**Hand-over: visit to a regional limb-fitting service**

They fit arms for people who have lost one above the elbow, then maintain and repair them in their own workshop for years. They want a powered prosthetic arm with a bending elbow and a gripping hand, worked by signals from the biceps and triceps. We should plan for 100 a year, left arms first. The wearer's other hand is sound and can set the turn of the upper arm and the wrist.

**Elbow**
- Swing at least 120°, starting within 25° of straight; 112.5°/s unloaded.
- Lift 1 kg in the hand. Most of the few hundred moves a day are with less.
- Hold at positions no more than 8° apart. When held, it takes 68 N m, which is 300 N at the wrist (people lean on it).
- With no power it still holds, and the wearer can free both elbow and grip by hand.

**Hand**
- Open at least 90 mm, close in about 1 s, pinch with 80 N.
- Comes off without tools. The service also stocks other hands with 50 mm wrists and would like to use them.

**Upper arm**
- A set turn stays put against 12 N sideways at the hand, and the resistance is adjustable.

**Size and mass**
- At most 2.3 kg without harness.
- Elbow and forearm at most 80 mm across, for shirt sleeves.
- At most 460 mm from elbow axis to fingertips.

**Fits to**
- A limb of 210 mm girth at the muscle sites, ending at least 120 mm above the elbow axis. Every limb differs in shape.
- Their shoulder harness: 2 mm tabs with keyholes for a 6 mm neck and a 10 mm head, one on each side of the brim.

**Power and surroundings**
- 12 V. The wearer swaps the battery with one hand, and a charge lasts 6 hours.
- Sweat at the skin, splashes on the hand, and a sleeve over the rest.

**Repair**
- Their technicians must reach the drives with ordinary hand tools, and take the socket off for refitting without opening the elbow.

**Design reasoning**

**What the elbow carries**

Two loads shape this arm, and they are far apart. Lifting 1 kg with the forearm level takes 9.81 × (1 × 0.37 + 0.45 × 0.31 + 0.5 × 0.12) = about 5.6 N m, counting a 450 g hand and about 500 g of forearm. Somebody leaning on the held arm puts 68 N m on the same joint. If the gears had to hold that, the last wheel (module 0.8, 24 mm pitch radius, 4 mm wide) would see 2.8 kN on one tooth, over 2,000 MPa at its root. So the gears only lift, and a separate lock holds.

A motor of 22 × 34 mm gives 17 mN m continuously, and turns at 8,200 rpm unloaded. A 42:16 belt and three 5:1 spur stages make 328:1. That gives 8,200 / 328 = 25 rpm, or 150°/s, and 17 mN m × 328 × 0.77 for losses = 4.3 N m. With the current limited to 2 A it reaches about 6.8 N m for a short time. The full kilogram therefore lies between the continuous and the short rating. A bigger motor would cure this, but it sits 163 mm out from the elbow, where I prefer to keep the mass down.

**Getting the drive to a hinge with no room round it**

To fold well past a right angle, the forearm must hinge near its crook side, and the axis lies only 6 mm under that surface. A full gear round the hinge could have no more than that radius, and even the 6.8 N m of a short lift would put 1.1 kN on its teeth. Instead I place a crank 81 mm down the forearm, where a wheel of 24.6 mm radius fits the depth. A link joins its 18 mm arm to a pin 18 mm from the hinge in the upper half. The four points form a parallelogram, so crank and elbow turn alike.

The price is the lever at the ends of the stroke. It falls from 18 to 6.9 mm, so 68 N m becomes 9.9 kN in the link. I size for that:
- The shank is 5 × 8 mm of heat-treated 42CrMo4. Pull gives 247 MPa, and its 0.5 mm offset adds about 148 MPa of bending. The crank shaft, of the same steel, sees 455 MPa; it yields at about 900.
- The link's 6 × 8 mm PTFE-lined bushes carry 206 MPa, the crank's 215 and the hinge's 222; all are rated at 250.

The lock plate sits on the crank. Its slots are a 56th of a turn apart, which gives 22 positions over 135°. A sprung bolt enters with three teeth, so 68 N m at 24.2 mm is about 940 N a tooth, near 180 MPa in shear. Plate and bolt are hardened to 48 HRC. A solenoid pulls the bolt 1.2 mm clear, and without current the spring keeps it in. A quarter turn of a knob on the forearm's inner side cams it out.

Two rubber rings meet the link about 8° before the hard stops. The stops are steel pins, and the straight arm leans on one at 28 mm from the hinge, 2.4 kN at 68 N m.

The drive lives between two 3 mm plates of 7075, laser-cut, with their seats reamed in one set-up so that the gear centres agree. At 100 a year no mould for shells pays its way, so shells, housing and dome are sintered from PA12, with 2 mm as the general wall and 3 mm for the forearm's front shell. The socket and its liner take the same process because each follows one limb.

**A hand that holds without current**

One motor could drive each digit, but each extra one weighs 68 g and the palm has little room. I use one, with a link that turns the thumb against index and middle finger. Ring and little finger are foam on a spring wire and follow along. Four stages give 750:1, so at the 6,200 rpm of its slower winding the 43° stroke takes 0.87 s unloaded. At its 1.37 A limit the motor gives about 25 mN m, or 13.7 N m at the knuckle after losses. Fingers and thumb together have about 150 mm of lever, hence about 90 N of pinch.

A roller backlock in the motor holds the grip. A clutch on the first wheel slips at 0.165 N m, so the hand can be prised open at about 28 N m. The gears are the same parts as in the elbow wherever I can manage it, which leaves the workshop fewer spares.

The fingers are 6 mm plates of 7075. PA12 cores and an inner shell fill out the hand, and a pressed silicone glove 2.4 mm thick covers it.

**Joints that the other hand sets**

The upper arm turns on two aluminium rims, held face to face by a 70 mm split band on an acetal lining. One screw sets it, through nine disc springs at 117 N. With friction near 0.14 that is about 5.6 N m. A bare screw would lose its setting with the first wear, while these springs are squeezed by 1 mm.

The wrist clicks round a ring of 12 notches on sprung balls. Three uneven lugs hold the hand in, and it leaves at one angle between two clicks, with a latch pressed.

**Signals, supply and wiring**

Three stainless 316 contacts lie over each muscle, with a preamplifier behind them. The controller and the elbow's motor bridge flank the battery bay, and the hand's board lies in the forearm. Ten NiMH cells make 12 V, and magnets hold the pack. Two looms, 2.4 mm thick, cross the elbow in free bows. A slip ring at the turntable and a coaxial plug at the wrist let both turn without end. Motors, solenoid, bearings, belt, pulleys, cells and connectors are bought.

**Building and opening it**

The elbow drive is built flat between its plates and slid into the rear shell. The upper half joins it with one 6 mm hinge pin and the crank pin. The front shell slides over, and hand and collar go on as a unit with four screws. The socket follows, under the band, and then the battery.

For service, the band's screw frees the socket. Four wrist screws and one shell screw, once the knobs and the button are off, let the front shell slide forward. With the hand taken off the arm, its glove and two cuff screws come off, and the inner shell slides back over the wrist.

**Against the note**

- Swing: met, 135°, from 19° to 154° of bend.
- Speed: to be tested. Raising the empty forearm and hand (2 N m) takes 7.8 of the motor's 45 mN m at stall. A winding of 6,200 rpm would give 113°/s without that load and only about 93°/s with it. The elbow's 8,200 rpm give 8,200 / 328 × 6 × (1 − 7.8/45) = about 124°/s. The price is lift: 6.8 N m at 2 A, where the slower winding would give 9.
- 1 kg lift: met only as a short, slow lift. 5.6 N m exceeds the continuous 4.3, and leaves 1.2 of the short-time 6.8. How often it may be repeated before the motor overheats, and the wear from a few hundred moves a day, still need an endurance run.
- Held positions: met, 6.4° apart.
- 68 N m held: to be tested. The link and its bushes bear it. I estimate that a forearm shell of 2 mm would bear 350 N at the wrist as a lasting load, against 300. That is too little under somebody's weight, so the front shell's wall is 3 mm, for about 350 × 3/2 = 525 N and 33 g more. The extra lies outside, because the motor's pulley runs close inside it, and stands 1 mm proud of the rear shell at the seam. No wearer gets an arm before this shell is tried. One place is still thin: the turntable lining has a 1.2 mm web behind its flat, so a first piece needs a proof load.
- No power: elbow and grip both hold, met: the bolt drops in within 6.4°, and the backlock holds up to the clutch's 28 N m. Freeing the elbow is to be tested with wearers, since its gears must run backward. Freeing the grip is missed: prising the hand open takes about 190 N at the tips. That is too much for one sound hand when the grip has caught somebody, so the hand needs a release that unloads the clutch and works through the glove; its force and its room are to be worked out.
- Grip: opening met, about 100 mm; closing 0.87 s at the motor's unloaded speed and pinch about 90 N, both to be tested.
- Hand off without tools: met, with 5.5 N on the latch.
- Other 50 mm hands: missed as they stand. The collar is 50 mm, but I don't have their couplings' sizes, so each needs my plug. My wrist also carries only two motor leads, so I must ask the service for its hands' couplings and wiring, and then change the wrist to suit them.
- Upper arm turn: with the forearm level the hand is 0.39 m from the turning axis, so 5.6 N m is 14 N; to be tested, since it rests on friction.
- Mass: planned at 2.08 kg; to be weighed.
- Width: met, about 77 mm from front to back at the straight elbow.
- Reach: met, about 415 mm with the hand open.
- Limb: met. The liner takes 210 mm of girth at the muscle sites, and its floor lies 107 mm above the elbow axis, against 120 for the limb's end.
- Harness: met, with two studs of 6 mm neck and 10 mm head.
- Battery: the one-handed swap is met with the elbow bent. The straight forearm covers the battery, so an arm locked straight must first be freed with the knob and folded; that case stays open until the freeing is tried. Electronics at 40 mA take 0.24 of the 0.4 Ah in 6 hours, which leaves about 8 minutes of motor running at about 1.2 A; to be tested.
- Sweat: not shown. The contacts are stainless, but their holes in the liner have no seals to keep it from the preamplifiers; these must be added and tried.
- Splashes: the glove covers the hand; to be tested at the cuff. The forearm's seams have no seals and rely on the sleeve.
- Repair: met, with screwdrivers, hexagon keys and small spanners.
- Left arms first: met, the model is a left arm.

**Not yet in the model that follows**

- Grip release: no wearer gets an arm before it is in and tried.
- Seals at the contacts, against sweat.
- A wrist coupling and leads for the service's other hands.

design.py (build123d, millimetres) builds the pieces and their assembly, and ends with product, the parts list, where each made piece names the folder of its shop programs. Part 1 of 5:

FILE: design.py
"""Myoelectric above-elbow arm: socket, friction turntable, powered elbow with lock, ratchet wrist and gloved electric hand.

Each link has a frame with Z across the arm, toward the wearer's body. Upper arm: origin on the hinge, X forward, Y up to the shoulder.
Forearm: origin on the hinge, X to the wrist, Y toward the crook. Hand: origin 4 mm behind the wrist face, X to the fingers, Y to the thumb.
"""
import functools
import math
from bisect import bisect
from collections import namedtuple
from itertools import accumulate, pairwise

from build123d import *


def polar(radius, angle, centre=(0, 0)):
    return centre[0] + radius * math.cos(math.radians(angle)), centre[1] + radius * math.sin(math.radians(angle))


def turned_by(point, angle, centre=(0, 0)):
    return polar(point[1], angle + 90, polar(point[0], angle, centre))


# A machined hole. kind: "drill", "ream" or "tap"; out: the way that its mouth faces; sink: diameter of a 90 degree countersink
Bore = namedtuple("Bore", "kind d at out depth sink through", defaults=(0, True))
NEAR, FAR, AHEAD, BEHIND, UP, DOWN = (0, 0, -1), (0, 0, 1), (1, 0, 0), (-1, 0, 0), (0, 1, 0), (0, -1, 0)
PITCH = {2: 0.4, 2.5: 0.45, 3: 0.5, 4: 0.7, 6: 1}
HEAD = {2: 4.5, 2.5: 5.6, 3: 6.7, 4: 9}  # ISO 10642 countersunk heads
FLAT_HEAD = {2: (3.8, 1.2), 2.5: (4.7, 1.5), 4: (8.4, 2.5)}  # ISO 2009 and ISO 7046: diameter, height
CLEAR = {2: 2.4, 2.5: 2.9, 3: 3.4, 4: 4.5}
LEAD_IN = 0.3
TIGHT, SNUG, SLIP = 0.02, 0.01, 0.03  # how far a hole is reamed under its pin, under its bearing or bush, and over a pin that slides in

# ---- Pose and axes
HINGE_HEIGHT = 62.2
LEAN = 29  # of the upper arm, from upright
FLEXION = 122
FOREARM_LENGTH, WRIST_DROP = 227, 25
TURNTABLE_X = -22
LOCK_STEP = 135 / 21  # 22 positions over the stroke
ELBOW_RANGE = (-16 * LOCK_STEP, 5 * LOCK_STEP)
GRIP_RANGE = (-5, 38)  # from the fingertips on the thumb to 100 mm open
ELBOW_OVERRUN = 2  # past its range, to the hard stops
FOREARM_ANGLE = FLEXION - 90  # in the upper arm's frame
STRAIGHTEST, FOLDED = (FOREARM_ANGLE + end for end in ELBOW_RANGE)

# ---- Skins
WALL = 2
# Forearm: x, half width, bottom, top, fullness above and below, widest line
FOREARM = ((-52, 20, -34, 6, 5, 2.3, -12), (-46, 25.5, -44.5, 6, 5, 2.3, -14), (-37, 29.5, -53.5, 6, 5.5, 2.4, -16), (-24, 32.5, -60, 6, 6, 2.4, -18),
           (0, 33.5, -62.5, 6, 6, 2.5, -19), (38, 33.5, -61, 5, 4.8, 2.4, -22), (78, 32, -58, 2.5, 3, 2.3, -26), (116, 29.5, -55, -0.5, 2.3, 2.2, -27.5),
           (155, 27.5, -52.5, -2, 2.1, 2.1, -27), (193, 26, -51, -1, 2, 2, -26), (230, 25.5, -50.5, 0.5, 2, 2, -25))
# The front shell's outside stands 1 mm further out, for a wall of 3 mm, and runs in again to meet the wrist collar
SHELL_SKIN = (*[(x, half + 1, low - 1, high + 1, *rest) for x, half, low, high, *rest in FOREARM[:-1]], (208, 26.8, -51.8, 0.6, 2, 2, -25.6), FOREARM[-1])
CHEEK_EDGE = ((14, 7), (-1.5, 5.5, 5), (-47, -35.5, 6), (-47, -70))  # the heel clears the housing's flare when the arm leans on its straight stop
HEEL_LAND = 1  # inside the rear shell's rim, where its wall runs out at a slant
SHELL_SEAM = ((61, 20), (61, -7, 3), (13.5, -54, 3), (13.5, -70))
SEAM_GAP, LIP_LENGTH, LIP_WALL, LIP_PLAY, EDGE_BLEND = 0.3, 10, 3.8, 0.3, 1
CROOK_X, CROOK_LENGTH = 20, 26  # the opening that the housing swings into
SHELL_END = FOREARM_LENGTH - 2
BUTTON_AT, BUTTON_D, SWITCH_AT, SWITCH_WINDOW = (126, -28), 11.5, (138.5, -17), (7.5, 8)
HINGE_D, HINGE_PIN, HINGE_PIN_END, HINGE_SCREW_Z = 6, 60, 27.2, 30.3  # the pin slides in from the outer side, and a screw draws it into the inner cheek
# Humeral housing: as the forearm's rows
HOUSING = ((-55, 3, -3, 3, 2.5, 2.5, 0), (-54.3, 10.5, -9, 9, 2.6, 2.6, 0), (-52.5, 16, -16.5, 16.5, 2.7, 2.7, 0), (-49, 20.5, -25, 25, 2.8, 2.8, 0),
           (-44, 23.8, -33, 35, 3, 2.8, 0), (-36, 26.3, -41.5, 46, 3.6, 2.9, 0), (-25, 27.9, -49, 52, 4.5, 3.1, 0), (-12, 28.5, -53.7, 54, 5, 3.3, 0),
           (2, 28.5, -55, 54, 5, 3.4, 0), (18, 28.3, -52, 54, 5, 3.3, 0))
HOUSING_TOP, HOUSING_FRONT_R = 36.2, 34.5
NECK = ((0, 0), (31.5, 0), (31.5, -1), (25.5, -1.6, 3), (24, -4.4), (0, -4.4))  # the housing flares out under the turntable
HOUSING_EDGE = ((14, -5, 6), (0, -12), (16, -58))
DOME_SEAM = ((-70, 31.5), (-43.5, 31.5), (-11, -35), (30, -35))
RECESS_R, RECESS_Z, FACET_Z = 16, 24.5, 19
PORT_AT, PORT_Z, PORT_PITCH, PORT_NOSE, PORT_CAP_D = (-12.5, 25), -28.5, 11, (5.6, 4.8), 16
FRONT_SCREWS = (19, 29)
# Sockets: height above the hinge, half width, back, front, fullness in front and behind, widest line
OUTER_SOCKET = ((46, 35, -57, 13, 2, 2, -22), (62, 36, -58.5, 14, 2, 2, -22), (98, 38.5, -62.5, 16, 2, 2, -23), (136, 41, -67, 17.5, 2, 2, -24),
                (175, 43, -70, 19.5, 2.1, 2, -25), (198, 43.5, -70, 18, 2.2, 2.1, -25), (214, 44, -69.5, 16, 2.3, 2.1, -25), (230, 44.5, -68.5, 25, 2.4, 2.1, -24),
                (250, 45, -67, 29, 2.4, 2.1, -22), (285, 45, -64.5, 29, 2.4, 2.1, -21), (322, 45, -64.5, 29, 2.4, 2.1, -21))
INNER_SOCKET = ((104, 5, -30, -20, 2, 2, -25), (106, 14, -39, -11, 2, 2, -25), (113, 24.5, -48.5, -1.5, 2, 2, -25), (128, 33.5, -55.8, 5, 2.1, 2.1, -25),
                (147, 37, -58.3, 6.9, 2.2, 2.2, -25), (183, 38.7, -59.2, 7.5, 2.3, 2.2, -25), (200, 39.2, -60, 9.2, 2.3, 2.15, -25), (214, 39.7, -60.3, 11.5, 2.3, 2.1, -25),
                (230, 40.3, -60.3, 19, 2.4, 2.1, -24), (250, 40.8, -60.3, 24.7, 2.4, 2.1, -22), (285, 40.85, -60.35, 24.85, 2.4, 2.1, -21), (322, 40.85, -60.35, 24.85, 2.4, 2.1, -21))
SOCKET_WALL, LINER_WALL, SOCKET_FOOT = 4, 3, 47.8
# The brim's line on the outer and on the inner side of the arm
BRIM = {-50: ((45, 234), (24, 229), (16, 229), (13, 244), (12, 268), (6, 294), (-6, 312), (-22, 317), (-42, 313), (-59, 299), (-85, 268)),
        50: ((45, 231), (25, 227), (17, 227), (14, 238), (12, 256), (6, 275), (-7, 290), (-24, 296), (-44, 295), (-61, 286), (-85, 264))}
# The arm hangs on the wearer's shoulder harness, whose 2 mm keyhole tabs button over two studs
STUDS, STUD_Z, STUD_HEAD, STUD_NECK = ((-19, 293, -1), (-21, 270, 1)), 44.8, 10, (0.8, 3)
# Four ribs bed the liner's closed end, 160 mm below the brim, where it lies against the outer wall: 68 N m is 425 N at each
LINER_AXIS, RIB_Y, RIB_WIDTH, RIB_ANGLES = -25, (114, 140), 12, (45, 135)
PULL_IN, PULL_IN_D, PULL_IN_DROP = (122, 29), 16, 25  # on the inner side: the air leaves here, and the sock that draws the limb in
HATCH_AT, HATCH_TILT, HATCH, HATCH_PITCH = (-63.8, 109), 6.5, (32, 18, 3), 23
# Over biceps and triceps, where the liner takes a limb of 210 mm girth. Its bore runs on smoothly, and only the contacts' domes stand in it, by 1.5 mm
ELECTRODE_SITES, ELECTRODE_PITCH, ELECTRODE_WALL = (((6.5, 165), -1), ((-58.05, 165), 181.5)), 13, 2
PREAMP, PREAMP_CAP, PREAMP_PLUG = (34, 13, 0.8), (37, 16, 4), (6.5, 2.9)
ELECTRODE_PLUG, ELECTRODE_PLUG_AT = (12, 5, 3), (27.5, 4)  # on the liner, below each preamplifier
# Glove: x, back, front, thumb side, little finger side, fullness, how far the palm falls away from the thumb
PALM = ((7.5, -25, 25.5, -25, 25, 2, 0), (18, -25, 28, -28, 28, 2.2, 0), (35, -25, 32, -31, 33, 2.4, 1), (56, -26, 38, -33, 38, 2.6, 4), (77, -27.5, 46, -34, 42, 2.7, 11))
PALM_ANGLES = (228, 200, 176, 152, 122, 98, 74, 46, 22, 0, -22, -52, -84, -110)
PALM_TOP = (((99, -22.5, -27.5), (104, -26, -10), (102, -25.5, 10), (98, -19, 27), (93, -7, 41)),
            ((102, 0, -29), (112, 2, -10), (112, 4, 10), (109, 11, 27), (101, 15, 42)),
            ((96, 24, -25), (101, 26, -3), (102, 23, 12), (102, 24, 26), (94, 25, 38)),
            ((96, 47, -21), (95, 49, -1), (92, 40, 13), (90, 35, 24), (87, 32, 33)))
# Fingers and thumb, by the cell of PALM_TOP that they grow from: centre, thickness, width
DIGITS = {(0, 0): ((125, -9, -19.7, 24, 19), (145, 0, -19.3, 21, 18), (155, 15, -19.3, 19, 17), (158, 33, -19.3, 17, 16), (157, 47, -19.3, 12, 12)),
          (0, 1): ((125, -9, 0.5, 23, 18), (145, 0, 1, 21, 18), (155, 15, 1, 19, 17), (158, 33, 1, 17, 16), (157, 47, 1, 12, 12)),
          (0, 2): ((123, 2, 19, 22, 16), (137, 9, 19.5, 20, 16), (146, 19, 19.5, 18, 16), (150, 30, 19.5, 16, 15), (151, 39, 19.5, 11, 11)),
          (0, 3): ((114, 15, 36, 20, 15), (124, 22, 36, 17, 15), (133, 28, 36, 15, 14), (140, 33, 36, 10, 10)),
          (2, 0): ((113, 46.5, -10, 23, 23), (127, 53.5, -9, 21, 22), (138, 58.5, -9, 18, 20), (145, 61.5, -9, 11, 12))}
GLOVE_WALL, INNER_HAND_WALL, INNER_HAND_END = 2.4, 1.5, 94
GLOVE_TURN = 30  # the glove's own X runs along the thumb

# ---- Turntable
# The band draws an acetal lining onto both rims, whose 25 degree cones are 2 mm wide. Nine disc springs under its screw hold 117 N, which gives 5.6 N m.
# They are squeezed by 1 mm, so 5 microns of bedding-in cost 7% of that; under a heavy bending load they close up after 0.36 mm, and the screw holds the joint.
# With the lining's flat carrying nothing, 68 N m lifts its lips by 33 N/mm: about 30 MPa, where acetal bears 65
BAND_D, BAND_FOOT, BAND_H, BAND_SLIT, BAND_SCREW_R = 70, 0.3, 11, 2, 31.9
BAND_BORE, BAND_FLAT, LINING_EDGE, EDGE_PLAY = 66, 28, 0.9, 0.1  # the flat leaves room for the screw's lugs, and keys the lining
BAND_SPRINGS, BAND_SPRING = 9, (3.2, 6, 0.3, 0.34)  # bore, outside, thickness, height as fitted
JOINT_FACE, NECK_R, RIM_R, RIM_H, RIM_SLOPE = 5.8, 24.4, 26.6, 2.2, math.tan(math.radians(25))
PILOT_R, FLANGE_FLOOR, COLLAR_BORE_R, COLLAR_R, COLLAR_TOP, DISC_SEAT = 23, 3.5, 20, 31.8, 24, 15
BLOCK_SCREWS = [(x, z) for x in (-5, -29) for z in (-7.5, 7.5)]
HOUSING_SCREWS = [(TURNTABLE_X + 4, z) for z in (-18, 18)]
SLIP_RING_SCREWS, DISC_SCREWS = ([polar(r, a) for a in (0, 180)] for r in (9.3, 22.2))
DISC_TOP = DISC_SEAT + 2
SIGNAL_PLUG_D, SIGNAL_SOCKET_D, SIGNAL_PLUG_Z, SIGNAL_SOCKET_TOP = 9, 12, (13.4, 22), 25

# ---- Gearing, the same in elbow and hand
PLATE, GAP = 3, 13  # the frame plates' thickness, and half the room between them
FACE = GAP + PLATE
PIN = 5
FINE, COARSE, PINION_TEETH, WHEEL_TEETH, SECTOR_TEETH, SHIFT, BACKLASH = 0.5, 0.8, 12, 60, 72, 0.3, 0.04
FINE_CENTRES, CRANK_CENTRES, SECTOR_CENTRES = (m * (PINION_TEETH + n) / 2 for m, n in ((FINE, WHEEL_TEETH), (COARSE, WHEEL_TEETH), (COARSE, SECTOR_TEETH)))
WHEEL_WIDTH, SECOND_WHEEL_Z, THIRD_WHEEL_Z, OUTSIDE_Z = 3, -11.7, -8.3, 16.9
WHEEL_SEAT, GRIP_FIT = 5, 0.03
FIRST_TEETH, SECOND_TEETH, THIRD_TEETH = (-11.65, -8.55), (-8.7, -5.2), (4.5, 11.5)
FINE_TIP, COARSE_TIP = (m * (PINION_TEETH + 2 + 2 * SHIFT) for m in (FINE, COARSE))
# Shafts: diameter, from, to
SHOULDER, SHAFT_END, DRIVE_FLAT, FLAT_LENGTH = 11.95, 24, 1.2, 3.5
FIRST_SHAFT = ((3, -FACE, -SHOULDER), (4.6, -SHOULDER, FIRST_TEETH[0]), (FINE_TIP, *FIRST_TEETH), (5, FIRST_TEETH[1], 11), (4.6, 11, SHOULDER), (3, SHOULDER, SHAFT_END))
SECOND_SHAFT = ((3, -FACE, -SHOULDER), (4.6, -SHOULDER, SECOND_WHEEL_Z), (WHEEL_SEAT + GRIP_FIT, SECOND_WHEEL_Z, SECOND_TEETH[0]), (FINE_TIP, *SECOND_TEETH),
                (5, SECOND_TEETH[1], 11), (4.6, 11, SHOULDER), (3, SHOULDER, FACE))
THIRD_SHAFT = ((4, -FACE, -SHOULDER), (4.8, -SHOULDER, THIRD_WHEEL_Z), (WHEEL_SEAT + GRIP_FIT, THIRD_WHEEL_Z, THIRD_WHEEL_Z + WHEEL_WIDTH),
               (7, THIRD_WHEEL_Z + WHEEL_WIDTH, THIRD_TEETH[0]), (COARSE_TIP, *THIRD_TEETH), (5.4, THIRD_TEETH[1], SHOULDER), (4, SHOULDER, FACE))
SMALL_BEARING, THIRD_BEARING = (3, 10, 4, 11.5), (4, 13, 5, 15)  # F623 and F624: bore, outside, width, flange
MOTOR_D, MOTOR_LENGTH, MOTOR_PILOT, MOTOR_PITCH = 22, 34, 7, 17
PILLAR_D, SPIGOT_D, SPIGOT, PILLAR_THREAD = 7, 5, 1.6, 9
HEAD_SEAT_D, HEAD_SEAT = 7.2, 1.2  # the flat seat of a flanged plate screw

# ---- Elbow drive, in the forearm's frame
LINK_LENGTH, LINK_ANGLE, CRANK_R = 81, -20, 18
CRANK = polar(LINK_LENGTH, LINK_ANGLE)
ANCHOR_ANGLE = (STRAIGHTEST + FOLDED) / 2 + LINK_ANGLE - 90  # crank and link stand square in mid stroke
ANCHOR = polar(CRANK_R, ANCHOR_ANGLE)  # the link's pin in the hinge block, in the upper arm's frame
CRANK_ANGLE = ANCHOR_ANGLE - FOREARM_ANGLE
CRANK_PIN = polar(CRANK_R, CRANK_ANGLE, CRANK)
TRAIN_ANGLES = (-18, 9, 20)
THIRD = polar(CRANK_CENTRES, TRAIN_ANGLES[0], CRANK)
SECOND = polar(FINE_CENTRES, TRAIN_ANGLES[1], THIRD)
FIRST = polar(FINE_CENTRES, TRAIN_ANGLES[2], SECOND)
BELT_PITCH, BELT_WIDTH, BELT_TEETH, BELT_CENTRES, SMALL_PULLEY, LARGE_PULLEY = 2, 3, 55, 24.6, 16, 42
ELBOW_MOTOR = polar(BELT_CENTRES, 0, FIRST)
BELT_TAKE_UP, SCREW_SLOT, SCREW_SEAT = 0.4, 2.5, (4.5, 1.6)  # the motor slides either way to tension the belt; its pan heads clamp in flat seats: width, depth
# Locked in its first or last notch, where the link's lever is 6.9 mm, 68 N m puts 9.9 kN through the link (3.8 kN at a right angle):
# 206 MPa on its bushes, 215 on the crank's and 222 on the hinge's, which all bear 250; 395 MPa in the link's shank and 455 in the crank shaft
LOCK_Z, LOCK_PLATE_Z, LINK_Z, CRANK_WHEEL_Z = (-4.8, 0.2), (-5, -0.5), (-0.35, 7.65), (7.8, 11.8)
LINK_PIN, LINK_EYE, LINK_SHANK, LINK_OFFSET = 6, 12.5, 5, -0.5  # the shank lies off centre, to pass the crank shaft at the end of the stroke
GAUGE_AT, LINK_EDGE = 47, LINK_OFFSET + LINK_SHANK / 2  # on this edge the shank's bending adds to its pull: 10.6 microstrain for 1 N m
CRANK_JOURNAL, CRANK_SEAT, CRANK_COLLAR, CRANK_BUSH = 8, 11, 13, 5.5
SPACER, SENSOR_TURN = 1.5, 90
SENSOR_Z = FACE + SPACER
# Lock plate and crank wheel are pressed on from either end, against the collar. Its flat faces the link when the arm is straight
CRANK_SHAFT = ((CRANK_JOURNAL, -FACE, -SHOULDER), (10, -SHOULDER, LOCK_PLATE_Z[0]), (CRANK_SEAT + GRIP_FIT, *LOCK_PLATE_Z), (CRANK_COLLAR, LOCK_PLATE_Z[1], CRANK_WHEEL_Z[0]),
               (CRANK_SEAT + GRIP_FIT, CRANK_WHEEL_Z[0], SHOULDER), (CRANK_JOURNAL, SHOULDER, SENSOR_Z - 0.2), (4, SENSOR_Z - 0.2, SENSOR_Z + 4))
COLLAR_FLAT, COLLAR_FLAT_ANGLE = 3.8, LINK_ANGLE - 90 + ELBOW_RANGE[0] - ELBOW_OVERRUN - SENSOR_TURN
CRANK_DOWEL_R, CRANK_DOWEL_ANGLE, CRANK_WINDOWS = 16, -100, (-55, -5)  # the dowel clocks the crank wheel to the lock plate
CRANK_PIN_Z, CRANK_PIN_LENGTH, PIN_SCREW_ANGLE = -4.5, 16, -110
SENSOR_FLAT = 1.5
CRANK_WHEEL_TURN, CRANK_WHEEL_SPAN = TRAIN_ANGLES[0] + 180 / WHEEL_TEETH, (-153, 39)
LOCK_ANGLE, LOCK_R, LOCK_SLOT, LOCK_DEPTH, LOCK_SPAN = 12, 24.5, 1.5, 0.6, (-178, 46)
LOCK_SLOTS = [ELBOW_RANGE[0] + k * LOCK_STEP for k in range(-1, 23)]
# The lock, along its bolt from the crank's axis
BOLT_TIP, BOLT_TAIL, BOLT_WIDTH, BOLT_STROKE, BOLT_PLAY = 23.75, 38, 7.5, 1.2, 0.1
BOLT_GAPS = [k * LOCK_STEP for k in (-1.5, -0.5, 0.5, 1.5)]  # radial, at the plate's own pitch, so that the three teeth bear together
BOLT_Z = sum(LOCK_Z) / 2
SOLENOID_AT, SOLENOID, SOLENOID_BASE, SOLENOID_PITCH = 54.5, (20, 12, 11), 3.4, 10
# The plunger's head floats in a T-slot of the bolt's tail, so that the guide alone takes the teeth's side load
PLUNGER_NECK, PLUNGER_HEAD, PLUNGER_FLOAT, TAIL_LIP, TAIL_SLOT, TAIL_PLAY = 1.5, 3, 0.5, 1.5, 1.5, 0.2
GUIDE_TOP, GUIDE_END = LOCK_Z[0] - 0.1, 37
GUIDE = ((25.5, -7.5, 1), (GUIDE_END, -7.5, 1), (44, -6, 5), (64.5, -6, 2), (64.5, 6, 2), (44, 6, 5), (GUIDE_END, 11.5, 1), (25.5, 11.5, 1))
GUIDE_RELIEF = (-6.6, 11.8)  # clears the flange of the third bearing
KEEPER, KEEPER_D, KEEPER_SPIGOT, GUIDE_SCREW, GUIDE_DOWEL = (31, 7.5), 12, 1.1, (35, -3.8), 4
GUIDE_DOWELS = (KEEPER, (42, 0))
# Hand release: a quarter turn of a knob on the inner side of the forearm cams the bolt out and holds it there. At rest the cam's flat stops the bolt
RELEASE, RELEASE_D, RELEASE_GROOVE, RELEASE_COLLAR, RELEASE_TOP = (30, 0), 5, 1.5, 2.5, 22.5
CAM_FLAT, KNOB_FLAT, KNOB_SOCKET, RELEASE_KNOB_D, RELEASE_SCREW_Z = RELEASE_D / 2 - BOLT_STROKE, 1.8, 3, 16, 25
SOLENOID_SCREWS = [(SOLENOID_AT + side * SOLENOID_PITCH / 2, 0) for side in (-1, 1)]
SHELL_PILLAR, SHELL_PILLAR_D, SHELL_PILLAR_FLAT, SHELL_SCREW_Y = (42, -46), 9, 4, -60.6
FRAME_PILLARS = ((146, -41), (147, -14))
# The frame's two arms, along and across the line from hinge to crank
ARM_R, ARM_TOP, ARM_LOW, ARM_LENGTH = 7, 8.5, -6, 56.5
# The hard stops: two pins in the hinge block, each of which beds in a seat of its own shape. The straight arm leans on its pin with a heel,
# so that the seat leaves its full depth: 68 N m gives 2.4 kN on the pin, 290 MPa in the arms at the heel and 325 at most beyond it, where they bear 503
STOP_SEAT, SEAT_PLAY, HEEL_AT, HEEL = 0.8, 0.05, 28, -10.6
STOPS = (((8, ARM_R + PIN / 2 - STOP_SEAT), FOLDED + ELBOW_OVERRUN), ((HEEL_AT, HEEL - PIN / 2 + STOP_SEAT), STRAIGHTEST - ELBOW_OVERRUN))
ARM_SEATS = [turned_by(place, LINK_ANGLE) for place, _ in STOPS]
# The link comes up to the line of the hinge at both ends of the stroke, and squeezes two rubber rings by 2.4 mm before either stop is met
BUMPER_D, BUMPER_H, BUMPER_PIN, BUMPER_ALONG, BUMPER_ACROSS = 18, 4, 4, 47, 2.3
BUMPER = turned_by((BUMPER_ALONG, BUMPER_ACROSS), LINK_ANGLE)
ARM = [(*turned_by(p, LINK_ANGLE), p[2]) for p in (
    (BUMPER_ALONG, ARM_TOP, 20), (HEEL_AT, ARM_TOP, 30), (14, ARM_R, 30), (-ARM_R, ARM_R, ARM_R - 0.1), (-ARM_R, -ARM_R, ARM_R - 0.1),
    (HEEL_AT - 10, -ARM_R, 10), (HEEL_AT - 3, HEEL, 2), (HEEL_AT + 2.8, HEEL, 1.5), (HEEL_AT + 8.5, ARM_LOW, 8), (ARM_LENGTH, ARM_LOW, 4))]
FRAME_REAR = ((103, -8, 20), *ARM, (36.5, -43.5, 4), (38.5, -51.5, 4), (104, -46.5, 30))
FRAME_NOSE = ((150, -45.5, 10), (183, -38.5, 3), (183, -16.5, 3), (150, -9.5, 10))
FRAME = (*FRAME_REAR, *FRAME_NOSE)
FRAME_COVER = (*FRAME_REAR, (151.3, -45.5, 4), (151.3, -9.5, 4))
# The looms have the cores that their plugs take, 28 AWG for power and 32 AWG for signals. Each clip leans toward its loom's bow
LOOM_D, LOOM_PINCH, LOOM_Z, LOOM_CLIP_H, LOOM_CLIP_R, LOOM_CLIP_LEAN = 2.4, 0.2, 9.6, 5, 4.8, 20
INLINE_PLUG_AT, INLINE_PLUG, INLINE_PITCH = (91, -14), (14, 6.5, 4), 1.5
FRAME_WINDOWS = ((CRANK_PIN, 12), ((90.5, -23), 8), ((87, -40), 7))
SENSOR_SCREWS = [polar(10, SENSOR_TURN + a, CRANK) for a in (0, 180)]
NOSE_FIT, NOSE_X, NOSE_Y, NOSE_SCREWS = 0.05, (175, 183), -26.5, ((179, -21.5), (179, -33.5))
NOSE_BORE, NOSE_BORE_Y = 30, -29.5  # low, for the wrist lead, so that the arch between the shoulders is 10 mm deep
NOSE_CROWN = (-4.25, 31)  # height and radius: the shell's waist passes over it, and the ring bears on both shoulders
BOARD, HAND_BOARD_Z = 1, -FACE - SPACER
HAND_BOARD = ((84, -43, 3), (146, -43, 3), (146, -11.5, 3), (84, -11.5, 3))
HAND_LOOM_PLUG, SENSOR_PLUG, WRIST_PLUG = (88, -26.5), (110, -16), (141.5, -31)
HAND_BOARD_SCREWS = ((88, -15.5), (94, -39.5), (134, -39))

# ---- Inside the humeral housing, but for the bay
BLOCK_Z, BLOCK_REAR, BLOCK_FRONT, ANCHOR_PIN = 11.95, -13.5, 2.5, 24
BLOCK = ((BLOCK_FRONT, HOUSING_TOP), (-33, HOUSING_TOP), (-33, 29, 1), (BLOCK_REAR, 27, 4), (BLOCK_REAR, -21.8, 4),
         (-18.3, -25.6, 3), (-18.3, -32, 4), (-7.3, -32, 5), (6.5, -3, 6), (6.5, 8.5, 6), (BLOCK_FRONT, 14.7, 3.5))
STOP_PINS = [turned_by(place, angle + LINK_ANGLE) for place, angle in STOPS]
LOOM_RIB_X, LOOM_RIB_Y = 6.6, (4, 8)  # pinches each loom on the block's nose, 9 mm from the hinge's axis
LOOM_THROAT = 3  # between the frame's arms the dome ends here, clear of the looms when the arm is straight
DOME_SCREWS = ((6, -7), (6, 7))
ELBOW_BOARD_Z, STIFF_BOARD, ELBOW_BOARD_SCREWS, BOARD_LUG = 18, 1.6, ((-9.5, 15), (-12.5, -14.5)), 5.5  # both boards come off with the dome
TAPPING_PILOT, TAPPING_CLEAR = 1.7, 2.5
ELBOW_BOARD = ((-4, 29.5, 2), (-27, 29.5, 6), (-38, 10, 15), (-38, -10, 15), (-27, -31, 12), (-20, -39, 4), (-5.5, -39, 2))
PACK_PLUG, RIBBON_PLUG, LOOM_PLUG, GAUGE_PLUG, TURNTABLE_PLUG = (-17.3, -22), (-15.5, -35.5), (-10, -27), (-17.3, -22), (-23.5, 24.5)
PORT_PLUG = (-29.5, 14)
BAY_Z, BAY_WALL, PACK_PLAY, PACK_WALL = 16.4, 1.3, 0.25, 1
BAY_TOP, BAY_DEEP, BAY_STEP_Y, BAY_STEP_X, BAY_FLOOR = 22, -15.5, -13, -22.3, -40
CONTACT_Y, CONTACT_Z, CONTACT_LEAD_Y, CONTACT_WIDTH, CONTACT_SHEET = -20.5, 8.5, -16.4, 5, 0.3  # straight leaves, each under its own screw
PAD_X, PAD_Y, PAD_LEAD_Y, PAD_SIZE = -26.4, -29.5, -22, (18, 6)
EAR_Z, TOP_EAR, LOW_EAR_ANGLE, LOW_EAR_R = 6, (-44, 26.2), 241, 51.3
BAY_LIP_X = -31.5  # over the lower ear the bay's floor ends here, in a land of 1.2 mm
CATCH_D, DOME_CATCH, PACK_CATCH, CATCH_PLAY = 6, 3, 2, 0.2  # a magnet above and below the bay holds one in each ear of the pack, about 14 N in all
PACK_NOTCH, PACK_NOTCH_Z = ((-60, 11.2), (-41, 11.2, 2), (-41, 20.5, 1.5), (-48, 20.5, 1), (-49, 18.5), (-60, 18.5)), 11  # a fingertip hooks under its lip
CELL_D, CELL_LENGTH, CELL_PITCH, PACK_FUSE = 10.5, 28.5, 10.6, (21, 5, 0.8)
CELLS = [(-33 + i * CELL_PITCH, 4.6 + j * CELL_PITCH) for i, j in ((0, -3), (0, -2), (0, -1), (-1, -1), (-1, 0), (0, 0), (0, 1), (1, 1), (1, 0), (1, -1))]

# ---- Wrist, along the hand's X
# Quick disconnect: three unevenly spaced lugs run in a groove of the plug, and a sprung latch in a second one. The hand pulls out through three gates
# only when it is turned to one place between two clicks and the latch is pressed, on the inner side of the collar.
# Other makers' hands need this plug in place of their own
WRIST_D, WRIST_SPIGOT, WRIST_FACE, WRIST_REAR = 50, 45, 4, -22
RATCHET_D, RATCHET_SEAT, RATCHET_X, RATCHET_NOTCHES, NOTCH_D, NOTCH_DEPTH, PLUNGER_X = 26, 22, (-10, -0.5), 12, 3, 0.6, -6
WRIST_BEARING, WRIST_SCREW_X, PLUNGER_ANGLES = (-21.8, -14.8), -8, (0, 90, 180, 270)
WRIST_SCREW_ANGLES, INSERT_SCREWS = (45, 135, 225, 315), [polar(19.3, a) for a in (90, 210, 330)]
BAYONET, BAYONET_BORE, LUG_ANGLES, LUG_TIP, GATE_D, GATE_PLAY, RELEASE_TURN = 1.5, 22, (0, 100, 220), 8.5, 6, 0.2, 165
PLUG_D, PLUG_DISC, PLUG_TOP, PLUG_END, PLUG_JOURNAL = 41, (4.5, 8), 16, -25.7, 19.97
# The latch is a slide round the plug's neck, in the collar's front recess. It catches 0.9 deep, and takes 5.5 N to press
LATCH, LATCH_Z, LATCH_PLAY, LATCH_STROKE, LATCH_HOLE, LATCH_RING = 2, 0.6, 0.2, 1.3, RATCHET_D + 0.6, 33
LATCH_SHOULDER_R, LATCH_NECK_R, LATCH_TAB, LATCH_REACH = 12.9, 11.8, 8, WRIST_D / 2 + 1.5
LATCH_PIN, LATCH_THREAD, LATCH_SCREWS = 3, 4, [polar(16.6, a) for a in (-65, 65)]
LATCH_SPRING_X, LATCH_SPRING_D, LATCH_SPRING_WIRE, LATCH_SPRING_FREE, LATCH_POCKET = (15.5, 23), 3.5, 0.4, 10.5, (6, -0.4, 1.25)  # pocket: width, floor, corners
PLUG_SCREWS, CUFF_SCREWS = ((12, -8), (12, 8)), ((12, -22.3), (12, 23.4))

# ---- Hand mechanism
HAND_ANGLES = (-3, 62, -45, -27)
HAND_MOTOR, HAND_LEAD = (28.5, 1), (13.6, 0)
HAND_FIRST = polar(FINE_CENTRES, HAND_ANGLES[0], HAND_MOTOR)
HAND_SECOND = polar(FINE_CENTRES, HAND_ANGLES[1], HAND_FIRST)
HAND_THIRD = polar(FINE_CENTRES, HAND_ANGLES[2], HAND_SECOND)
KNUCKLE = polar(SECTOR_CENTRES, HAND_ANGLES[3], HAND_THIRD)
THUMB_PIVOT, THUMB_ANGLE, HAND_PILLAR = (77, 27), 27, (49, -13)
LEVER, FINGER_LEVER_ANGLE, THUMB_LEVER_ANGLE, TIE = 14, 183, -26, (9, 6)
FINGER_PIN, THUMB_PIN = polar(LEVER, FINGER_LEVER_ANGLE, KNUCKLE), polar(LEVER, THUMB_LEVER_ANGLE, THUMB_PIVOT)
DIGIT, SECTOR_Z, MIDDLE_Z, GRIP_LINK_Z, THUMB_Z, INDEX_Z = 6, (3.9, 11.9), -2.1, (-5.2, -2.2), -11.9, -22.3
KNUCKLE_FLANGE, KNUCKLE_PLAY = 1, 0.45  # the knuckle bushes' flanges, and the end play of sector, middle finger and spacer between them
SECTOR_TURN = HAND_ANGLES[3] + 180 + 180 / SECTOR_TEETH
SECTOR_SPAN = (-12.5, 37.5)
STOP_PLAY, SQUEEZE = 0.3, 2  # round the finger pin in its slot, and the degrees by which the soft fingertips may give
CHASSIS_EDGE = 84
CHASSIS = ((PLUG_DISC[1], -12, 2), (24, -14, 10), (50, -18, 10), (84, -20, 60), (103, -18.5, 6), (104.5, -8.5, 5), (CHASSIS_EDGE, 4, 8), (CHASSIS_EDGE, 33, 6),
           (72, 34, 5), (50, 23.5, 10), (24, 16, 10), (PLUG_DISC[1], 12, 2))
# Both fingers reach equally far, and the thumb closes between their tips
FINGER_TIP = (59.5, 54)
FINGER_BACK = ((27, -2, 30), (49.5, 8.5, 20), (60.5, 26, 20), (61.5, 42, 10), (61.5, FINGER_TIP[1], 1))
FINGER_FRONT = ((57.5, FINGER_TIP[1], 1), (57.5, 42, 10), (54, 28, 16), (44.5, 15.5, 16), (25, 8, 15))
MIDDLE_FINGER = ((-18.5, -5.2, 4.4), (0, -7, 15), *FINGER_BACK, *FINGER_FRONT, (13, 9.5, 3), (10.5, 16.7, 3.5), (-8, 20, 3.7), (-8, 5.4, 2), (-18.5, 3.8, 4.4))
INDEX_FINGER = ((-6.5, -6, 5.5), *FINGER_BACK, *FINGER_FRONT, (8, 10.5, 4), (-6.5, 5.5, 5.5))
THUMB = ((-7, 7, 6.5), (-7, -5, 6), (8, -17.5, 4), (15, -10.5, 4), (20, -5, 6), (57, -2, 10), (69, -2, 1), (69, 2, 1), (57, 2, 10), (20, 6, 20))
PAD_D, PAD_LENGTH, PEG, PAD_GRIP = 10.4, 9, 4, 0.4
# The soft inner hand is built up from a shell, a palm pad, cores and sleeves
# Cores round the driven digits out to the glove: centre, thickness, width
FINGER_CORE = ((115, -9.8, 19, 12.5), (125, -9, 17.5, 12.5), (145, 0, 15.5, 12.5), (155, 15, 13.5, 11.5), (157.2, 32, 11.5, 10.5))
THUMB_CORE, CORE_PLAY = ((103, 41, 16, 16), (113, 46.3, 17, 17), (129.5, 54.3, 15, 16)), 0.1
# Ring and little finger are sponge sleeves on the two ends of one spring wire. Its U lies in a slot of the middle finger, so that neither end can twist:
# 10 N on the ring finger's tip is 220 MPa in the wire and 50 N on each end of the slot. The wire's corners, and their bend radii
WIRE_D, WIRE_BEND, WIRE_SLOT, SLEEVE_D = 3, 6, 3.1, 10
RING_ROOT, U_Z = (105, 1.5), MIDDLE_Z - WIRE_BEND
LITTLE_ROOT = polar(2 * WIRE_BEND, 170, RING_ROOT)
RING_FINGER = ((*RING_ROOT, 19.3, WIRE_BEND), (123, 2, 19.3, 15), (137, 9, 19.3, 15), (147, 20, 19.3, 15), (151, 38, 19.3))
LITTLE_FINGER = ((*LITTLE_ROOT, 35.5, WIRE_BEND), (138, 31.5, 35.5))
FINGER_WIRE = (*RING_FINGER[::-1], (*RING_ROOT, U_Z, WIRE_BEND), (*LITTLE_ROOT, U_Z, WIRE_BEND), *LITTLE_FINGER)
# The palm pad is screwed to the chassis and leans on the edges of its plates. The shell is fixed by its two cuff screws alone, and slides off over the wrist
PALM_PAD_X, PALM_PAD_Y, PAD_SCREW, PAD_LUG = (INNER_HAND_END + 0.2, 106), (9.5, 30), (79.5, 14.5), (10, 3)
# Over the second wheel the shell's palm is thinned from inside, and a rib on each plate's edge keeps it off the teeth when a handle presses on it
WHEEL_RELIEF_X, WHEEL_RELIEF_PLAY, RELIEF_WALL = (38, 64), 1.3, 0.85
PALM_RIB_X, PALM_RIB, PALM_RIB_PLAY = (36, 64), 2.5, 0.2
# Safety clutch: three disc springs squeeze the fast wheel on its hub with 177 N; they are 40% of the way to flat, so the nut can follow wear.
# It slips at 0.165 N m, 1.4 times what the motor gives at its current limit, so that about 28 N m at the knuckle prises the hand open without current
CLUTCH_D, CLUTCH_FLANGE_D, CLUTCH_Z, FAST_WHEEL_Z, CLUTCH_WASHER = 6, 12, (16.3, 27.8), 17.3, 1.6
CLUTCH_SPRINGS, CLUTCH_SPRING = 3, (6.2, 12.5, 0.5, 0.71)  # bore, outside, thickness, height as fitted


# ---- Sculpted bodies
def section(x, y0, y1, z0, z1, n_top, n_bottom, mid):
    """The outline across X at x: y0 to y1 wide at height mid, z0 to z1 high. n: 2 is an ellipse, 6 nearly square."""
    y, half, edges = (y0 + y1) / 2, (y1 - y0) / 2, []
    for high, power in ((z1 - mid, n_top), (z0 - mid, n_bottom)):
        turns = [k * math.pi / 400 for k in range(401)]
        rise = [abs(math.sin(t)) ** (2 / power) if 0 < k < 400 else 0 for k, t in enumerate(turns)]
        fine = [Vector(x, y + half * math.copysign(abs(math.cos(t)) ** (2 / power), math.cos(t)), mid + high * r) for t, r in zip(turns, rise)]
        run = [0, *accumulate((b - a).length for a, b in zip(fine, fine[1:]))]
        spots = [(bisect(run, s := run[-1] * k / 12) - 1, s) for k in range(1, 12)]
        points = [fine[0], *(fine[i] + (fine[i + 1] - fine[i]) * ((s - run[i]) / (run[i + 1] - run[i])) for i, s in spots), fine[-1]]
        ways = [Vector(0, 0, way * high).normalized() * (run[-1] / 12) for way in (1, -1)]
        edges.append(Edge.make_spline(points, ways, parameters=list(range(13)), scale=False))
    return Wire(edges)


def even(rows, count=22):
    """Rows at even steps, on curves that pass through the given ones and never overshoot them."""
    steps = [math.hypot(b[0] - a[0], max(abs(v - u) for u, v in zip(a[1:5], b[1:5]))) for a, b in zip(rows, rows[1:])]
    rates = [[(v - u) / h for u, v in zip(a, b)] for a, b, h in zip(rows, rows[1:], steps)]
    slopes = [rates[0], *([2 * p * q / (p + q) if p * q > 0 else 0 for p, q in zip(a, b)] for a, b in zip(rates, rates[1:])), rates[-1]]
    out = []
    for i in range(count):
        s, k = i * sum(steps) / (count - 1), 0
        while k < len(steps) - 1 and s > steps[k]:
            s, k = s - steps[k], k + 1
        t, h = s / steps[k], steps[k]
        out.append([(1 + 2 * t) * (1 - t) ** 2 * a + t * (1 - t) ** 2 * h * p + t * t * (3 - 2 * t) * b + t * t * (t - 1) * h * q
                    for a, b, p, q in zip(rows[k], rows[k + 1], slopes[k], slopes[k + 1])])
    return out


def inset(rows, wall):
    """The rows of the room inside a wall; where the outline is steep, they move along as well as in."""
    out = []
    for k, row in enumerate(rows):
        a, b = rows[max(k - 1, 0)], rows[min(k + 1, len(rows) - 1)]
        slopes = [(b[i] - a[i]) / (b[0] - a[0]) * way for i, way in ((1, -1), (2, 1), (3, -1), (4, 1))]
        along = wall * slopes[2] / math.hypot(1, slopes[2])
        sizes = [row[i] + way * (wall * math.hypot(1, s) - along * s) for (i, way), s in zip(((1, 1), (2, -1), (3, 1), (4, -1)), slopes)]
        out.append((row[0] + along, *sizes, *row[5:]))
    return out


@functools.cache
def body(rows, wall=0, upright=False, count=22):
    """A smooth solid through rows (place, half width, low, high, n above, n below, widest line), symmetric about z = 0.
    It runs along X and is high along Y; upright, it runs along Y and is high along X. With wall: the room inside it."""
    rows = [(r[0], -r[1], *r[1:]) for r in rows]
    at = Plane((0, 0, 0), (0, 1, 0), (1, 0, 0)) if upright else Plane((0, 0, 0), (1, 0, 0), (0, 1, 0))
    return Solid.make_loft([at.location * section(*r) for r in even(inset(rows, wall) if wall else rows, count)])


def smooth_faces(points, quads, wall, turn):
    """Bicubic patches, one to a quad, that blend into each other and pass through the cage's points (or lie a wall inside them)."""
    corners = {v: [] for v in points}
    for quad in quads:
        for k, v in enumerate(quad):
            corners[v].append(quad[k:] + quad[:k])
    face_of = {q[:2]: q for around in corners.values() for q in around}
    rim = {v: [w for q in around for w in (q[1], q[3]) if (v, w) not in face_of or (w, v) not in face_of] for v, around in corners.items()}

    def inner(cage, q):
        n = 4 if rim[q[0]] else len(corners[q[0]])
        return (cage[q[0]] * n + (cage[q[1]] + cage[q[3]]) * 2 + cage[q[2]]) / (n + 5)

    def on_edge(cage, v, w):
        if w in rim[v]:
            return (cage[v] * 2 + cage[w]) / 3
        other = face_of[w, v]
        return (inner(cage, face_of[v, w]) + inner(cage, other[1:] + other[:1])) / 2

    def on_skin(cage, v):
        if rim[v]:
            return (cage[v] * 4 + cage[rim[v][0]] + cage[rim[v][1]]) / 6
        return sum((inner(cage, q) for q in corners[v]), Vector()) / len(corners[v])

    def fitted(goal):
        cage = dict(goal)
        for _ in range(6):
            cage = {v: cage[v] + goal[v] - on_skin(cage, v) for v in cage}
        return cage

    def outward(cage, v):
        here = on_skin(cage, v)
        way = sum(((on_edge(cage, v, q[1]) - here).cross(on_edge(cage, v, q[3]) - here) for q in corners[v]), Vector())
        return Vector(way.X * (not rim[v]), way.Y, way.Z).normalized()

    cage = fitted(points)
    if wall:
        cage = fitted({v: points[v] - outward(cage, v) * wall for v in points})
    cage, faces = {v: p.rotate(Axis.Z, -turn) for v, p in cage.items()}, []
    for a, b, c, d in quads:
        faces.append(Face.make_bezier_surface([
            [on_skin(cage, a), on_edge(cage, a, d), on_edge(cage, d, a), on_skin(cage, d)],
            [on_edge(cage, a, b), inner(cage, (a, b, c, d)), inner(cage, (d, a, b, c)), on_edge(cage, d, c)],
            [on_edge(cage, b, a), inner(cage, (b, c, d, a)), inner(cage, (c, d, a, b)), on_edge(cage, c, d)],
            [on_skin(cage, b), on_edge(cage, b, c), on_edge(cage, c, b), on_skin(cage, c)]]))
    return faces


def hand_cage():
    """The glove's cage: rings round the palm, a grid over its top, and rings along each finger that grows from a cell of the grid."""
    points = {("top", i, j): Vector(p) for i, row in enumerate(PALM_TOP) for j, p in enumerate(row)}
    loop = [(0, j) for j in range(4)] + [(i, 4) for i in range(3)] + [(3, j) for j in range(4, 0, -1)] + [(i, 0) for i in range(3, 0, -1)]
    rings = []
    for x, back, front, near, far, n, thenar in PALM:
        for k, angle in enumerate(PALM_ANGLES):
            u, v = (math.copysign(abs(t) ** (2 / n), t) for t in (math.cos(math.radians(angle)), math.sin(math.radians(angle))))
            y = (back + front) / 2 + (front - back) / 2 * u - thenar * (1 + u) / 2 * (max(v + 0.3, 0) / 1.3) ** 1.2
            points["palm", x, k] = Vector(x, y, (near + far) / 2 + (far - near) / 2 * v)
        rings.append([("palm", x, k) for k in range(len(loop))])
    tubes, quads = [rings + [[("top", *p) for p in loop]]], []
    for i, j in ((i, j) for i in range(3) for j in range(4)):
        rings = [[("top", i, j), ("top", i, j + 1), ("top", i + 1, j + 1), ("top", i + 1, j)]]
        stations = DIGITS.get((i, j), ())
        for k, (x, y, z, thick, wide) in enumerate(stations):
            before = Vector(stations[k - 1][:3]) if k else sum((points[v] for v in rings[0]), Vector()) / 4
            along = (Vector(stations[min(k + 1, len(stations) - 1)][:3]) - before).normalized()
            pad = Vector(0, 0, 1).cross(along).normalized()
            for c, (u, v) in enumerate(((-1, -1), (-1, 1), (1, 1), (1, -1))):
                points[i, j, k, c] = Vector(x, y, z) + (pad * (u * thick) + along.cross(pad) * (v * wide)) / math.sqrt(8)
            rings.append([(i, j, k, c) for c in range(4)])
        tubes.append(rings)
        quads.append(tuple(rings[-1][::-1]))
    for rings in tubes:
        for low, high in zip(rings, rings[1:]):
            quads += [(low[k], low[k - 1], high[k - 1], high[k]) for k in range(len(low))]
    return points, quads


@functools.cache
def hand_skin(wall=0, turn=0):
    """The hand's surface, or the one a wall inside it, and its rim at the cuff."""
    faces = smooth_faces(*hand_cage(), wall, turn)
    ahead = Vector(*polar(1, -turn))
    return faces, Wire([e for e in Shell(faces).edges() if all(abs(Vector(v).dot(ahead) - PALM[0][0]) < 1e-3 for v in e.vertices())])


def hand_form(wall=0, turn=0):
    faces, cuff = hand_skin(wall, turn)
    return Solid(Shell([*faces, Face(cuff)])).fix()


# ---- Plain features
def outline(points):
    """A face through points in XY; a point's third number rounds that corner."""
    edges, ends = [], []
    for before, here, after in zip((points[-1], *points), points, (*points[1:], points[0])):
        corner = Vector(here[:2])
        back, on = ((Vector(p[:2]) - corner).normalized() for p in (before, after))
        if len(here) > 2:
            half = math.radians(back.get_angle(on)) / 2
            reach = here[2] / math.tan(half)
            ends.append((corner + back * reach, corner + on * reach))
            edges.append(Edge.make_three_point_arc(ends[-1][0], corner + (back + on).normalized() * (here[2] / math.sin(half) - here[2]), ends[-1][1]))
        else:
            ends.append((corner, corner))
    edges += [Edge.make_line(a[1], b[0]) for a, b in zip(ends, ends[1:] + ends[:1])]
    face = Face(Wire(edges))
    return face if face.normal_at().Z > 0 else -face

def bent(points):
    """The edges of a wire through points in space; a point's fourth number is the radius of its bend."""
    edges, start = [], Vector(points[0])
    for before, (*here, radius), after in zip(points, points[1:-1], points[2:]):
        corner = Vector(here)
        back, on = ((Vector(p[:3]) - corner).normalized() for p in (before, after))
        half = math.radians(back.get_angle(on)) / 2
        first, last = (corner + way * (radius / math.tan(half)) for way in (back, on))
        if (first - start).length > 1e-3:
            edges.append(Edge.make_line(start, first))
        edges.append(Edge.make_three_point_arc(first, corner + (back + on).normalized() * (radius / math.sin(half) - radius), last))
        start = last
    return [*edges, Edge.make_line(start, points[-1])]


def prism(points, z0=-70, z1=70):
    return Solid.extrude(outline(points).moved(Pos(0, 0, z0)), (0, 0, z1 - z0))


def slab(x=(-300, 300), y=(-300, 400), z=(-70, 70)):
    return Solid.make_box(*(abs(b - a) for a, b in (x, y, z)), Plane((min(x), min(y), min(z))))


def rod(d, at, way, length):
    return Solid.make_cylinder(d / 2, length, Plane(at, z_dir=way))


def facing(at, way, x_dir=None):
    return Location(Plane(at, x_dir=x_dir, z_dir=way))


def spun(profile):
    """A profile of (radius, z) turned about Z."""
    return Solid.revolve(Face(Wire.make_polygon([(r, 0, z) for r, z in profile])), 360, Axis.Z)


def stepped(sections, edge=0.3):
    """The profile of a shaft from its (diameter, from, to) sections, with a lead-in at each end."""
    points = [(d / 2, z) for d, z0, z1 in sections for z in (z0, z1)]
    (r0, z0), (r1, z1) = points[0], points[-1]
    return [(0, z0), (r0 - edge, z0), (r0, z0 + edge), *points[1:-1], (r1, z1 - edge), (r1 - edge, z1), (0, z1)]


def ring(bore, d, z0, z1):
    return [(bore / 2, z0), (d / 2, z0), (d / 2, z1), (bore / 2, z1)]


def sunk(size, at, out, depth):
    """The clearance hole of a countersunk screw."""
    return Bore("drill", CLEAR[size], at, out, depth, HEAD[size])


def flat_sunk(size, at, out, depth):
    """The same for a slotted or cross-recessed one."""
    return Bore("drill", CLEAR[size], at, out, depth, size + 2 * FLAT_HEAD[size][1])


def drill(bores, proud=0.5):
    """Cuts holes in the part being built. Reamed ones have a lead-in at each end; under a blind thread the tap drill goes three pitches deeper."""
    for kind, d, at, out, depth, sink, through in bores:
        sink = sink or (d + 2 * LEAD_IN if kind == "ream" else 0)
        mouth = [(sink / 2, proud), (sink / 2, 0), (d / 2, (d - sink) / 2)] if sink else [(d / 2, proud)]
        floor = [(d / 2, -depth - 0.01 * through)]
        if kind == "ream" and through:
            floor = [(d / 2, LEAD_IN - depth), (d / 2 + LEAD_IN + 0.01, -depth - 0.01)]
        if kind == "tap" and not through:
            floor += [((d - PITCH[d]) / 2, -depth), ((d - PITCH[d]) / 2, -depth - 3 * PITCH[d])]
        add(facing(at, out) * spun([(0, proud), *mouth, *floor, (0, floor[-1][1])]), mode=Mode.SUBTRACT)


def gear(module, teeth, shift):
    """A 20 degree involute outline with a tooth on +X."""
    pitch, pressure = module * teeth / 2, math.radians(20)
    base, tip, root = pitch * math.cos(pressure), pitch + module * (1 + shift), pitch - module * (1.25 - shift)
    involute = lambda a: math.tan(a) - a
    thick = module * (math.pi / 2 + 2 * shift * math.tan(pressure)) - BACKLASH
    half = lambda r: math.degrees(thick / 2 / pitch + involute(pressure) - involute(math.acos(min(base / r, 1))))
    start, edges = max(base, root), []
    for k in range(teeth):
        at = lambda r, side, k=k: polar(r, 360 * k / teeth + side * half(r))
        for side in (-1, 1):
            edges.append(Edge.make_three_point_arc(*(at(r, side) for r in (start, (start + tip) / 2, tip))))
            if root < base:
                edges.append(Edge.make_line(at(root, side), at(base, side)))
        edges += [Edge.make_line(at(tip, -1), at(tip, 1)), Edge.make_line(at(root, 1), at(root, -1, k + 1))]
    face = Face(Wire(edges))
    return face if face.normal_at().Z > 0 else -face


def toothed(module, teeth, shift, z0, z1):
    return Solid.extrude(gear(module, teeth, shift).moved(Pos(0, 0, z0)), (0, 0, z1 - z0))


def fan(radius, span, hub, z0, z1):
    """A sector of a disc whose flanks run tangent into a round hub."""
    swing = math.degrees(math.acos(hub / radius))
    rim = [polar(radius, a) for a in (span[0], sum(span) / 2, span[1])]
    back = [polar(hub, a) for a in (span[1] + swing, sum(span) / 2 + 180, span[0] - swing)]
    face = Face(Wire([Edge.make_three_point_arc(*rim), Edge.make_line(rim[2], back[0]), Edge.make_three_point_arc(*back), Edge.make_line(back[2], rim[0])]))
    return Solid.extrude(face.moved(Pos(0, 0, z0)), (0, 0, z1 - z0))


def turned_part(profile, bores=()):
    with BuildPart() as part:
        with BuildSketch(Plane.XZ):
            add(outline(profile))
        revolve(axis=Axis.Z)
        drill(bores)
    return part.part


def flat_part(points, thickness, bores=()):
    with BuildPart() as part:
        with BuildSketch():
            add(outline(points))
        extrude(amount=thickness)
        drill(bores)
    return part.part


def in_lock(point):
    return turned_by(point, LOCK_ANGLE, CRANK)


# ---- Socket
def brim():
    """All that lies above the brim."""
    wires = []
    for z, line in BRIM.items():
        points = [(*p, z) for p in line]
        above = Wire.make_polygon([points[-1], (line[-1][0], 340, z), (line[0][0], 340, z), points[0]], close=False)
        wires.append(Wire([Edge.make_spline(points, parameters=list(range(len(points)))), *above.edges()]))
    return Solid.make_loft(wires, ruled=True)


def on_socket(at, angle):
    """A place on the socket's wall, with Z outward and X down the arm."""
    return facing((*at, 0), (*polar(1, angle), 0), (*polar(1, angle + (90 if angle > 90 else -90)), 0))


HATCH_PLACE = on_socket(HATCH_AT, 180 + HATCH_TILT)
SITES = [on_socket(*site) for site in ELECTRODE_SITES]
ELECTRODES = [k * ELECTRODE_PITCH for k in (-1, 0, 1)]
STUD_SHANK, STUD_LENGTH, STUD_SCREW_Z = 6, 3.6, STUD_Z - 6.9
PULL_IN_PLACE = Pos(LINER_AXIS, *PULL_IN) * Rot(PULL_IN_DROP, 0, 0)


def panel(length, width, radius):
    return [(x * length / 2, y * width / 2, radius) for x, y in ((-1, -1), (1, -1), (1, 1), (-1, 1))]


def liner_bed():
    """The ribs, and the boss round the pull-in hole."""
    with BuildPart() as bed:
        with BuildSketch(Plane.XZ.offset(-RIB_Y[1])):
            with Locations((LINER_AXIS, 0)):
                for angle in RIB_ANGLES:
                    Rectangle(100, RIB_WIDTH, rotation=angle)
        extrude(amount=RIB_Y[1] - RIB_Y[0])
        add(PULL_IN_PLACE * rod(PULL_IN_D + 6, (0, 0, -5), FAR, 25))
        add(body(INNER_SOCKET, 0, True, 34), mode=Mode.SUBTRACT)
    return bed.solids()


def make_outer_socket():
    with BuildPart() as socket:
        add(body(OUTER_SOCKET, 0, True, 30))
        add((body(OUTER_SOCKET, SOCKET_WALL, True, 30) & slab(y=(HOUSING_TOP + COLLAR_TOP, 400))) - liner_bed(), mode=Mode.SUBTRACT)
        add(PULL_IN_PLACE * rod(PULL_IN_D, (0, 0, -5), FAR, 30), mode=Mode.SUBTRACT)
        add(rod(2 * COLLAR_R + 0.2, (TURNTABLE_X, 40, 0), UP, COLLAR_TOP), mode=Mode.SUBTRACT)  # glue seat of the collar
        add([slab(y=(0, SOCKET_FOOT)), brim()], mode=Mode.SUBTRACT)
        add(HATCH_PLACE * prism(panel(*HATCH[:2], 3), -5, 0))
        add([HATCH_PLACE * prism(panel(HATCH[0] + 0.6, HATCH[1] + 0.6, 3), 0, 3), HATCH_PLACE * prism(panel(15, 11, 2), -8, 1)], mode=Mode.SUBTRACT)
        add([HATCH_PLACE * rod(TAPPING_PILOT, (x * HATCH_PITCH / 2, 0, 1), NEAR, 8) for x in (-1, 1)], mode=Mode.SUBTRACT)
        drill([Bore("drill", STUD_SHANK + 0.3, (x, y, side * STUD_Z), (0, 0, side), 6) for x, y, side in STUDS])
        add([rod(STUD_HEAD + 0.5, (x, y, side * STUD_Z), (0, 0, side), 2) for x, y, side in STUDS], mode=Mode.SUBTRACT)
    return socket.part


def make_inner_socket():
    with BuildPart() as socket:
        add(body(INNER_SOCKET, 0, True, 34))
        for site in SITES:  # on the outside, a flat seat for each preamplifier and its plug
            seats = ((0, 0), PREAMP_CAP), (ELECTRODE_PLUG_AT, ELECTRODE_PLUG)
            add([site * Pos(place) * prism(panel(size[0] + 1, size[1] + 1, 1), -ELECTRODE_WALL, 0) for place, size in seats])
            add(site * prism(panel(2 * ELECTRODE_PLUG_AT[0] + 30, PREAMP_CAP[1] + 8, 2), 0, 4).moved(Pos(ELECTRODE_PLUG_AT[0] - 5, 0)), mode=Mode.SUBTRACT)
        add(body(INNER_SOCKET, LINER_WALL, True, 34), mode=Mode.SUBTRACT)
        add(brim().moved(Pos(0, -0.3, 0)), mode=Mode.SUBTRACT)
        for site in SITES:  # the contacts' rims lie in spot faces
            add([site * rod(ELECTRODE_SHANK + 0.3, (x, 0, 1), NEAR, 8) for x in ELECTRODES], mode=Mode.SUBTRACT)
            add([site * rod(ELECTRODE_D + 0.3, (x, 0, -ELECTRODE_WALL), NEAR, 2) for x in ELECTRODES], mode=Mode.SUBTRACT)
        add(PULL_IN_PLACE * spun([(0, -6), (PULL_IN_D / 2 + 5, -6), (PULL_IN_D / 2, -1), (PULL_IN_D / 2, 8), (0, 8)]), mode=Mode.SUBTRACT)  # flared toward the skin
        drill([sunk(4, (x, y, side * STUD_SCREW_Z), (0, 0, -side), 6) for x, y, side in STUDS], 2)
    return socket.part


def make_hatch():
    with BuildPart() as hatch:
        add(prism(panel(*HATCH[:2], 3), 0, HATCH[2]))
        fillet(hatch.edges().group_by(Axis.Z)[-1], 1)
        with Locations(*[(x * HATCH_PITCH / 2, 0, HATCH[2]) for x in (-1, 1)]):
            CounterBoreHole(TAPPING_CLEAR / 2, 2.4, 1.5)
    return hatch.part


STUD_TOP, STUD_SLOT = STUD_NECK[1] + 1.8, (1, 0.8)
STUD = [(0, -STUD_LENGTH), (STUD_SHANK / 2 - 0.3, -STUD_LENGTH), (STUD_SHANK / 2, 0.3 - STUD_LENGTH), (STUD_SHANK / 2, 0), (STUD_HEAD / 2, 0), (STUD_HEAD / 2, STUD_NECK[0]),
        *[(STUD_SHANK / 2, z) for z in STUD_NECK], (STUD_HEAD / 2, STUD_NECK[1]), (STUD_HEAD / 2, STUD_TOP - 1), (3.5, STUD_TOP), (0, STUD_TOP)]
STUD_BORES = [Bore("tap", 4, (0, 0, STUD_TOP), FAR, STUD_LENGTH + STUD_TOP)]
ELECTRODE_D, ELECTRODE_SHANK, ELECTRODE_DOME = 10, 4, 1.8
ELECTRODE_END, ELECTRODE_STUD = -0.3, 2.9  # the shank ends short of the board, so that the nut always clamps the wall
ELECTRODE = [(0, -ELECTRODE_WALL - ELECTRODE_DOME), (1.5, -ELECTRODE_WALL - ELECTRODE_DOME), (ELECTRODE_D / 2, -ELECTRODE_WALL - 0.3), (ELECTRODE_D / 2, -ELECTRODE_WALL),
             (ELECTRODE_SHANK / 2, -ELECTRODE_WALL), (ELECTRODE_SHANK / 2, ELECTRODE_END), (1, ELECTRODE_END), (1, ELECTRODE_STUD - 0.25), (0.75, ELECTRODE_STUD), (0, ELECTRODE_STUD)]


def make_harness_stud():
    with BuildPart() as stud:
        add(spun(STUD))
        with Locations((0, 0, STUD_TOP)):
            Box(STUD_HEAD, STUD_SLOT[0], 2 * STUD_SLOT[1], mode=Mode.SUBTRACT)
        drill(STUD_BORES)
    return stud.part


def make_electrode():
    return turned_part(ELECTRODE)


def bare_board(points, screws, thickness=BOARD, hole=2.2):
    return flat_part(points, thickness, [Bore("drill", hole, (*p, thickness), FAR, thickness) for p in screws])


def make_preamp_board():
    return bare_board(panel(*PREAMP[:2], 1), [(x, 0) for x in ELECTRODES], PREAMP[2])
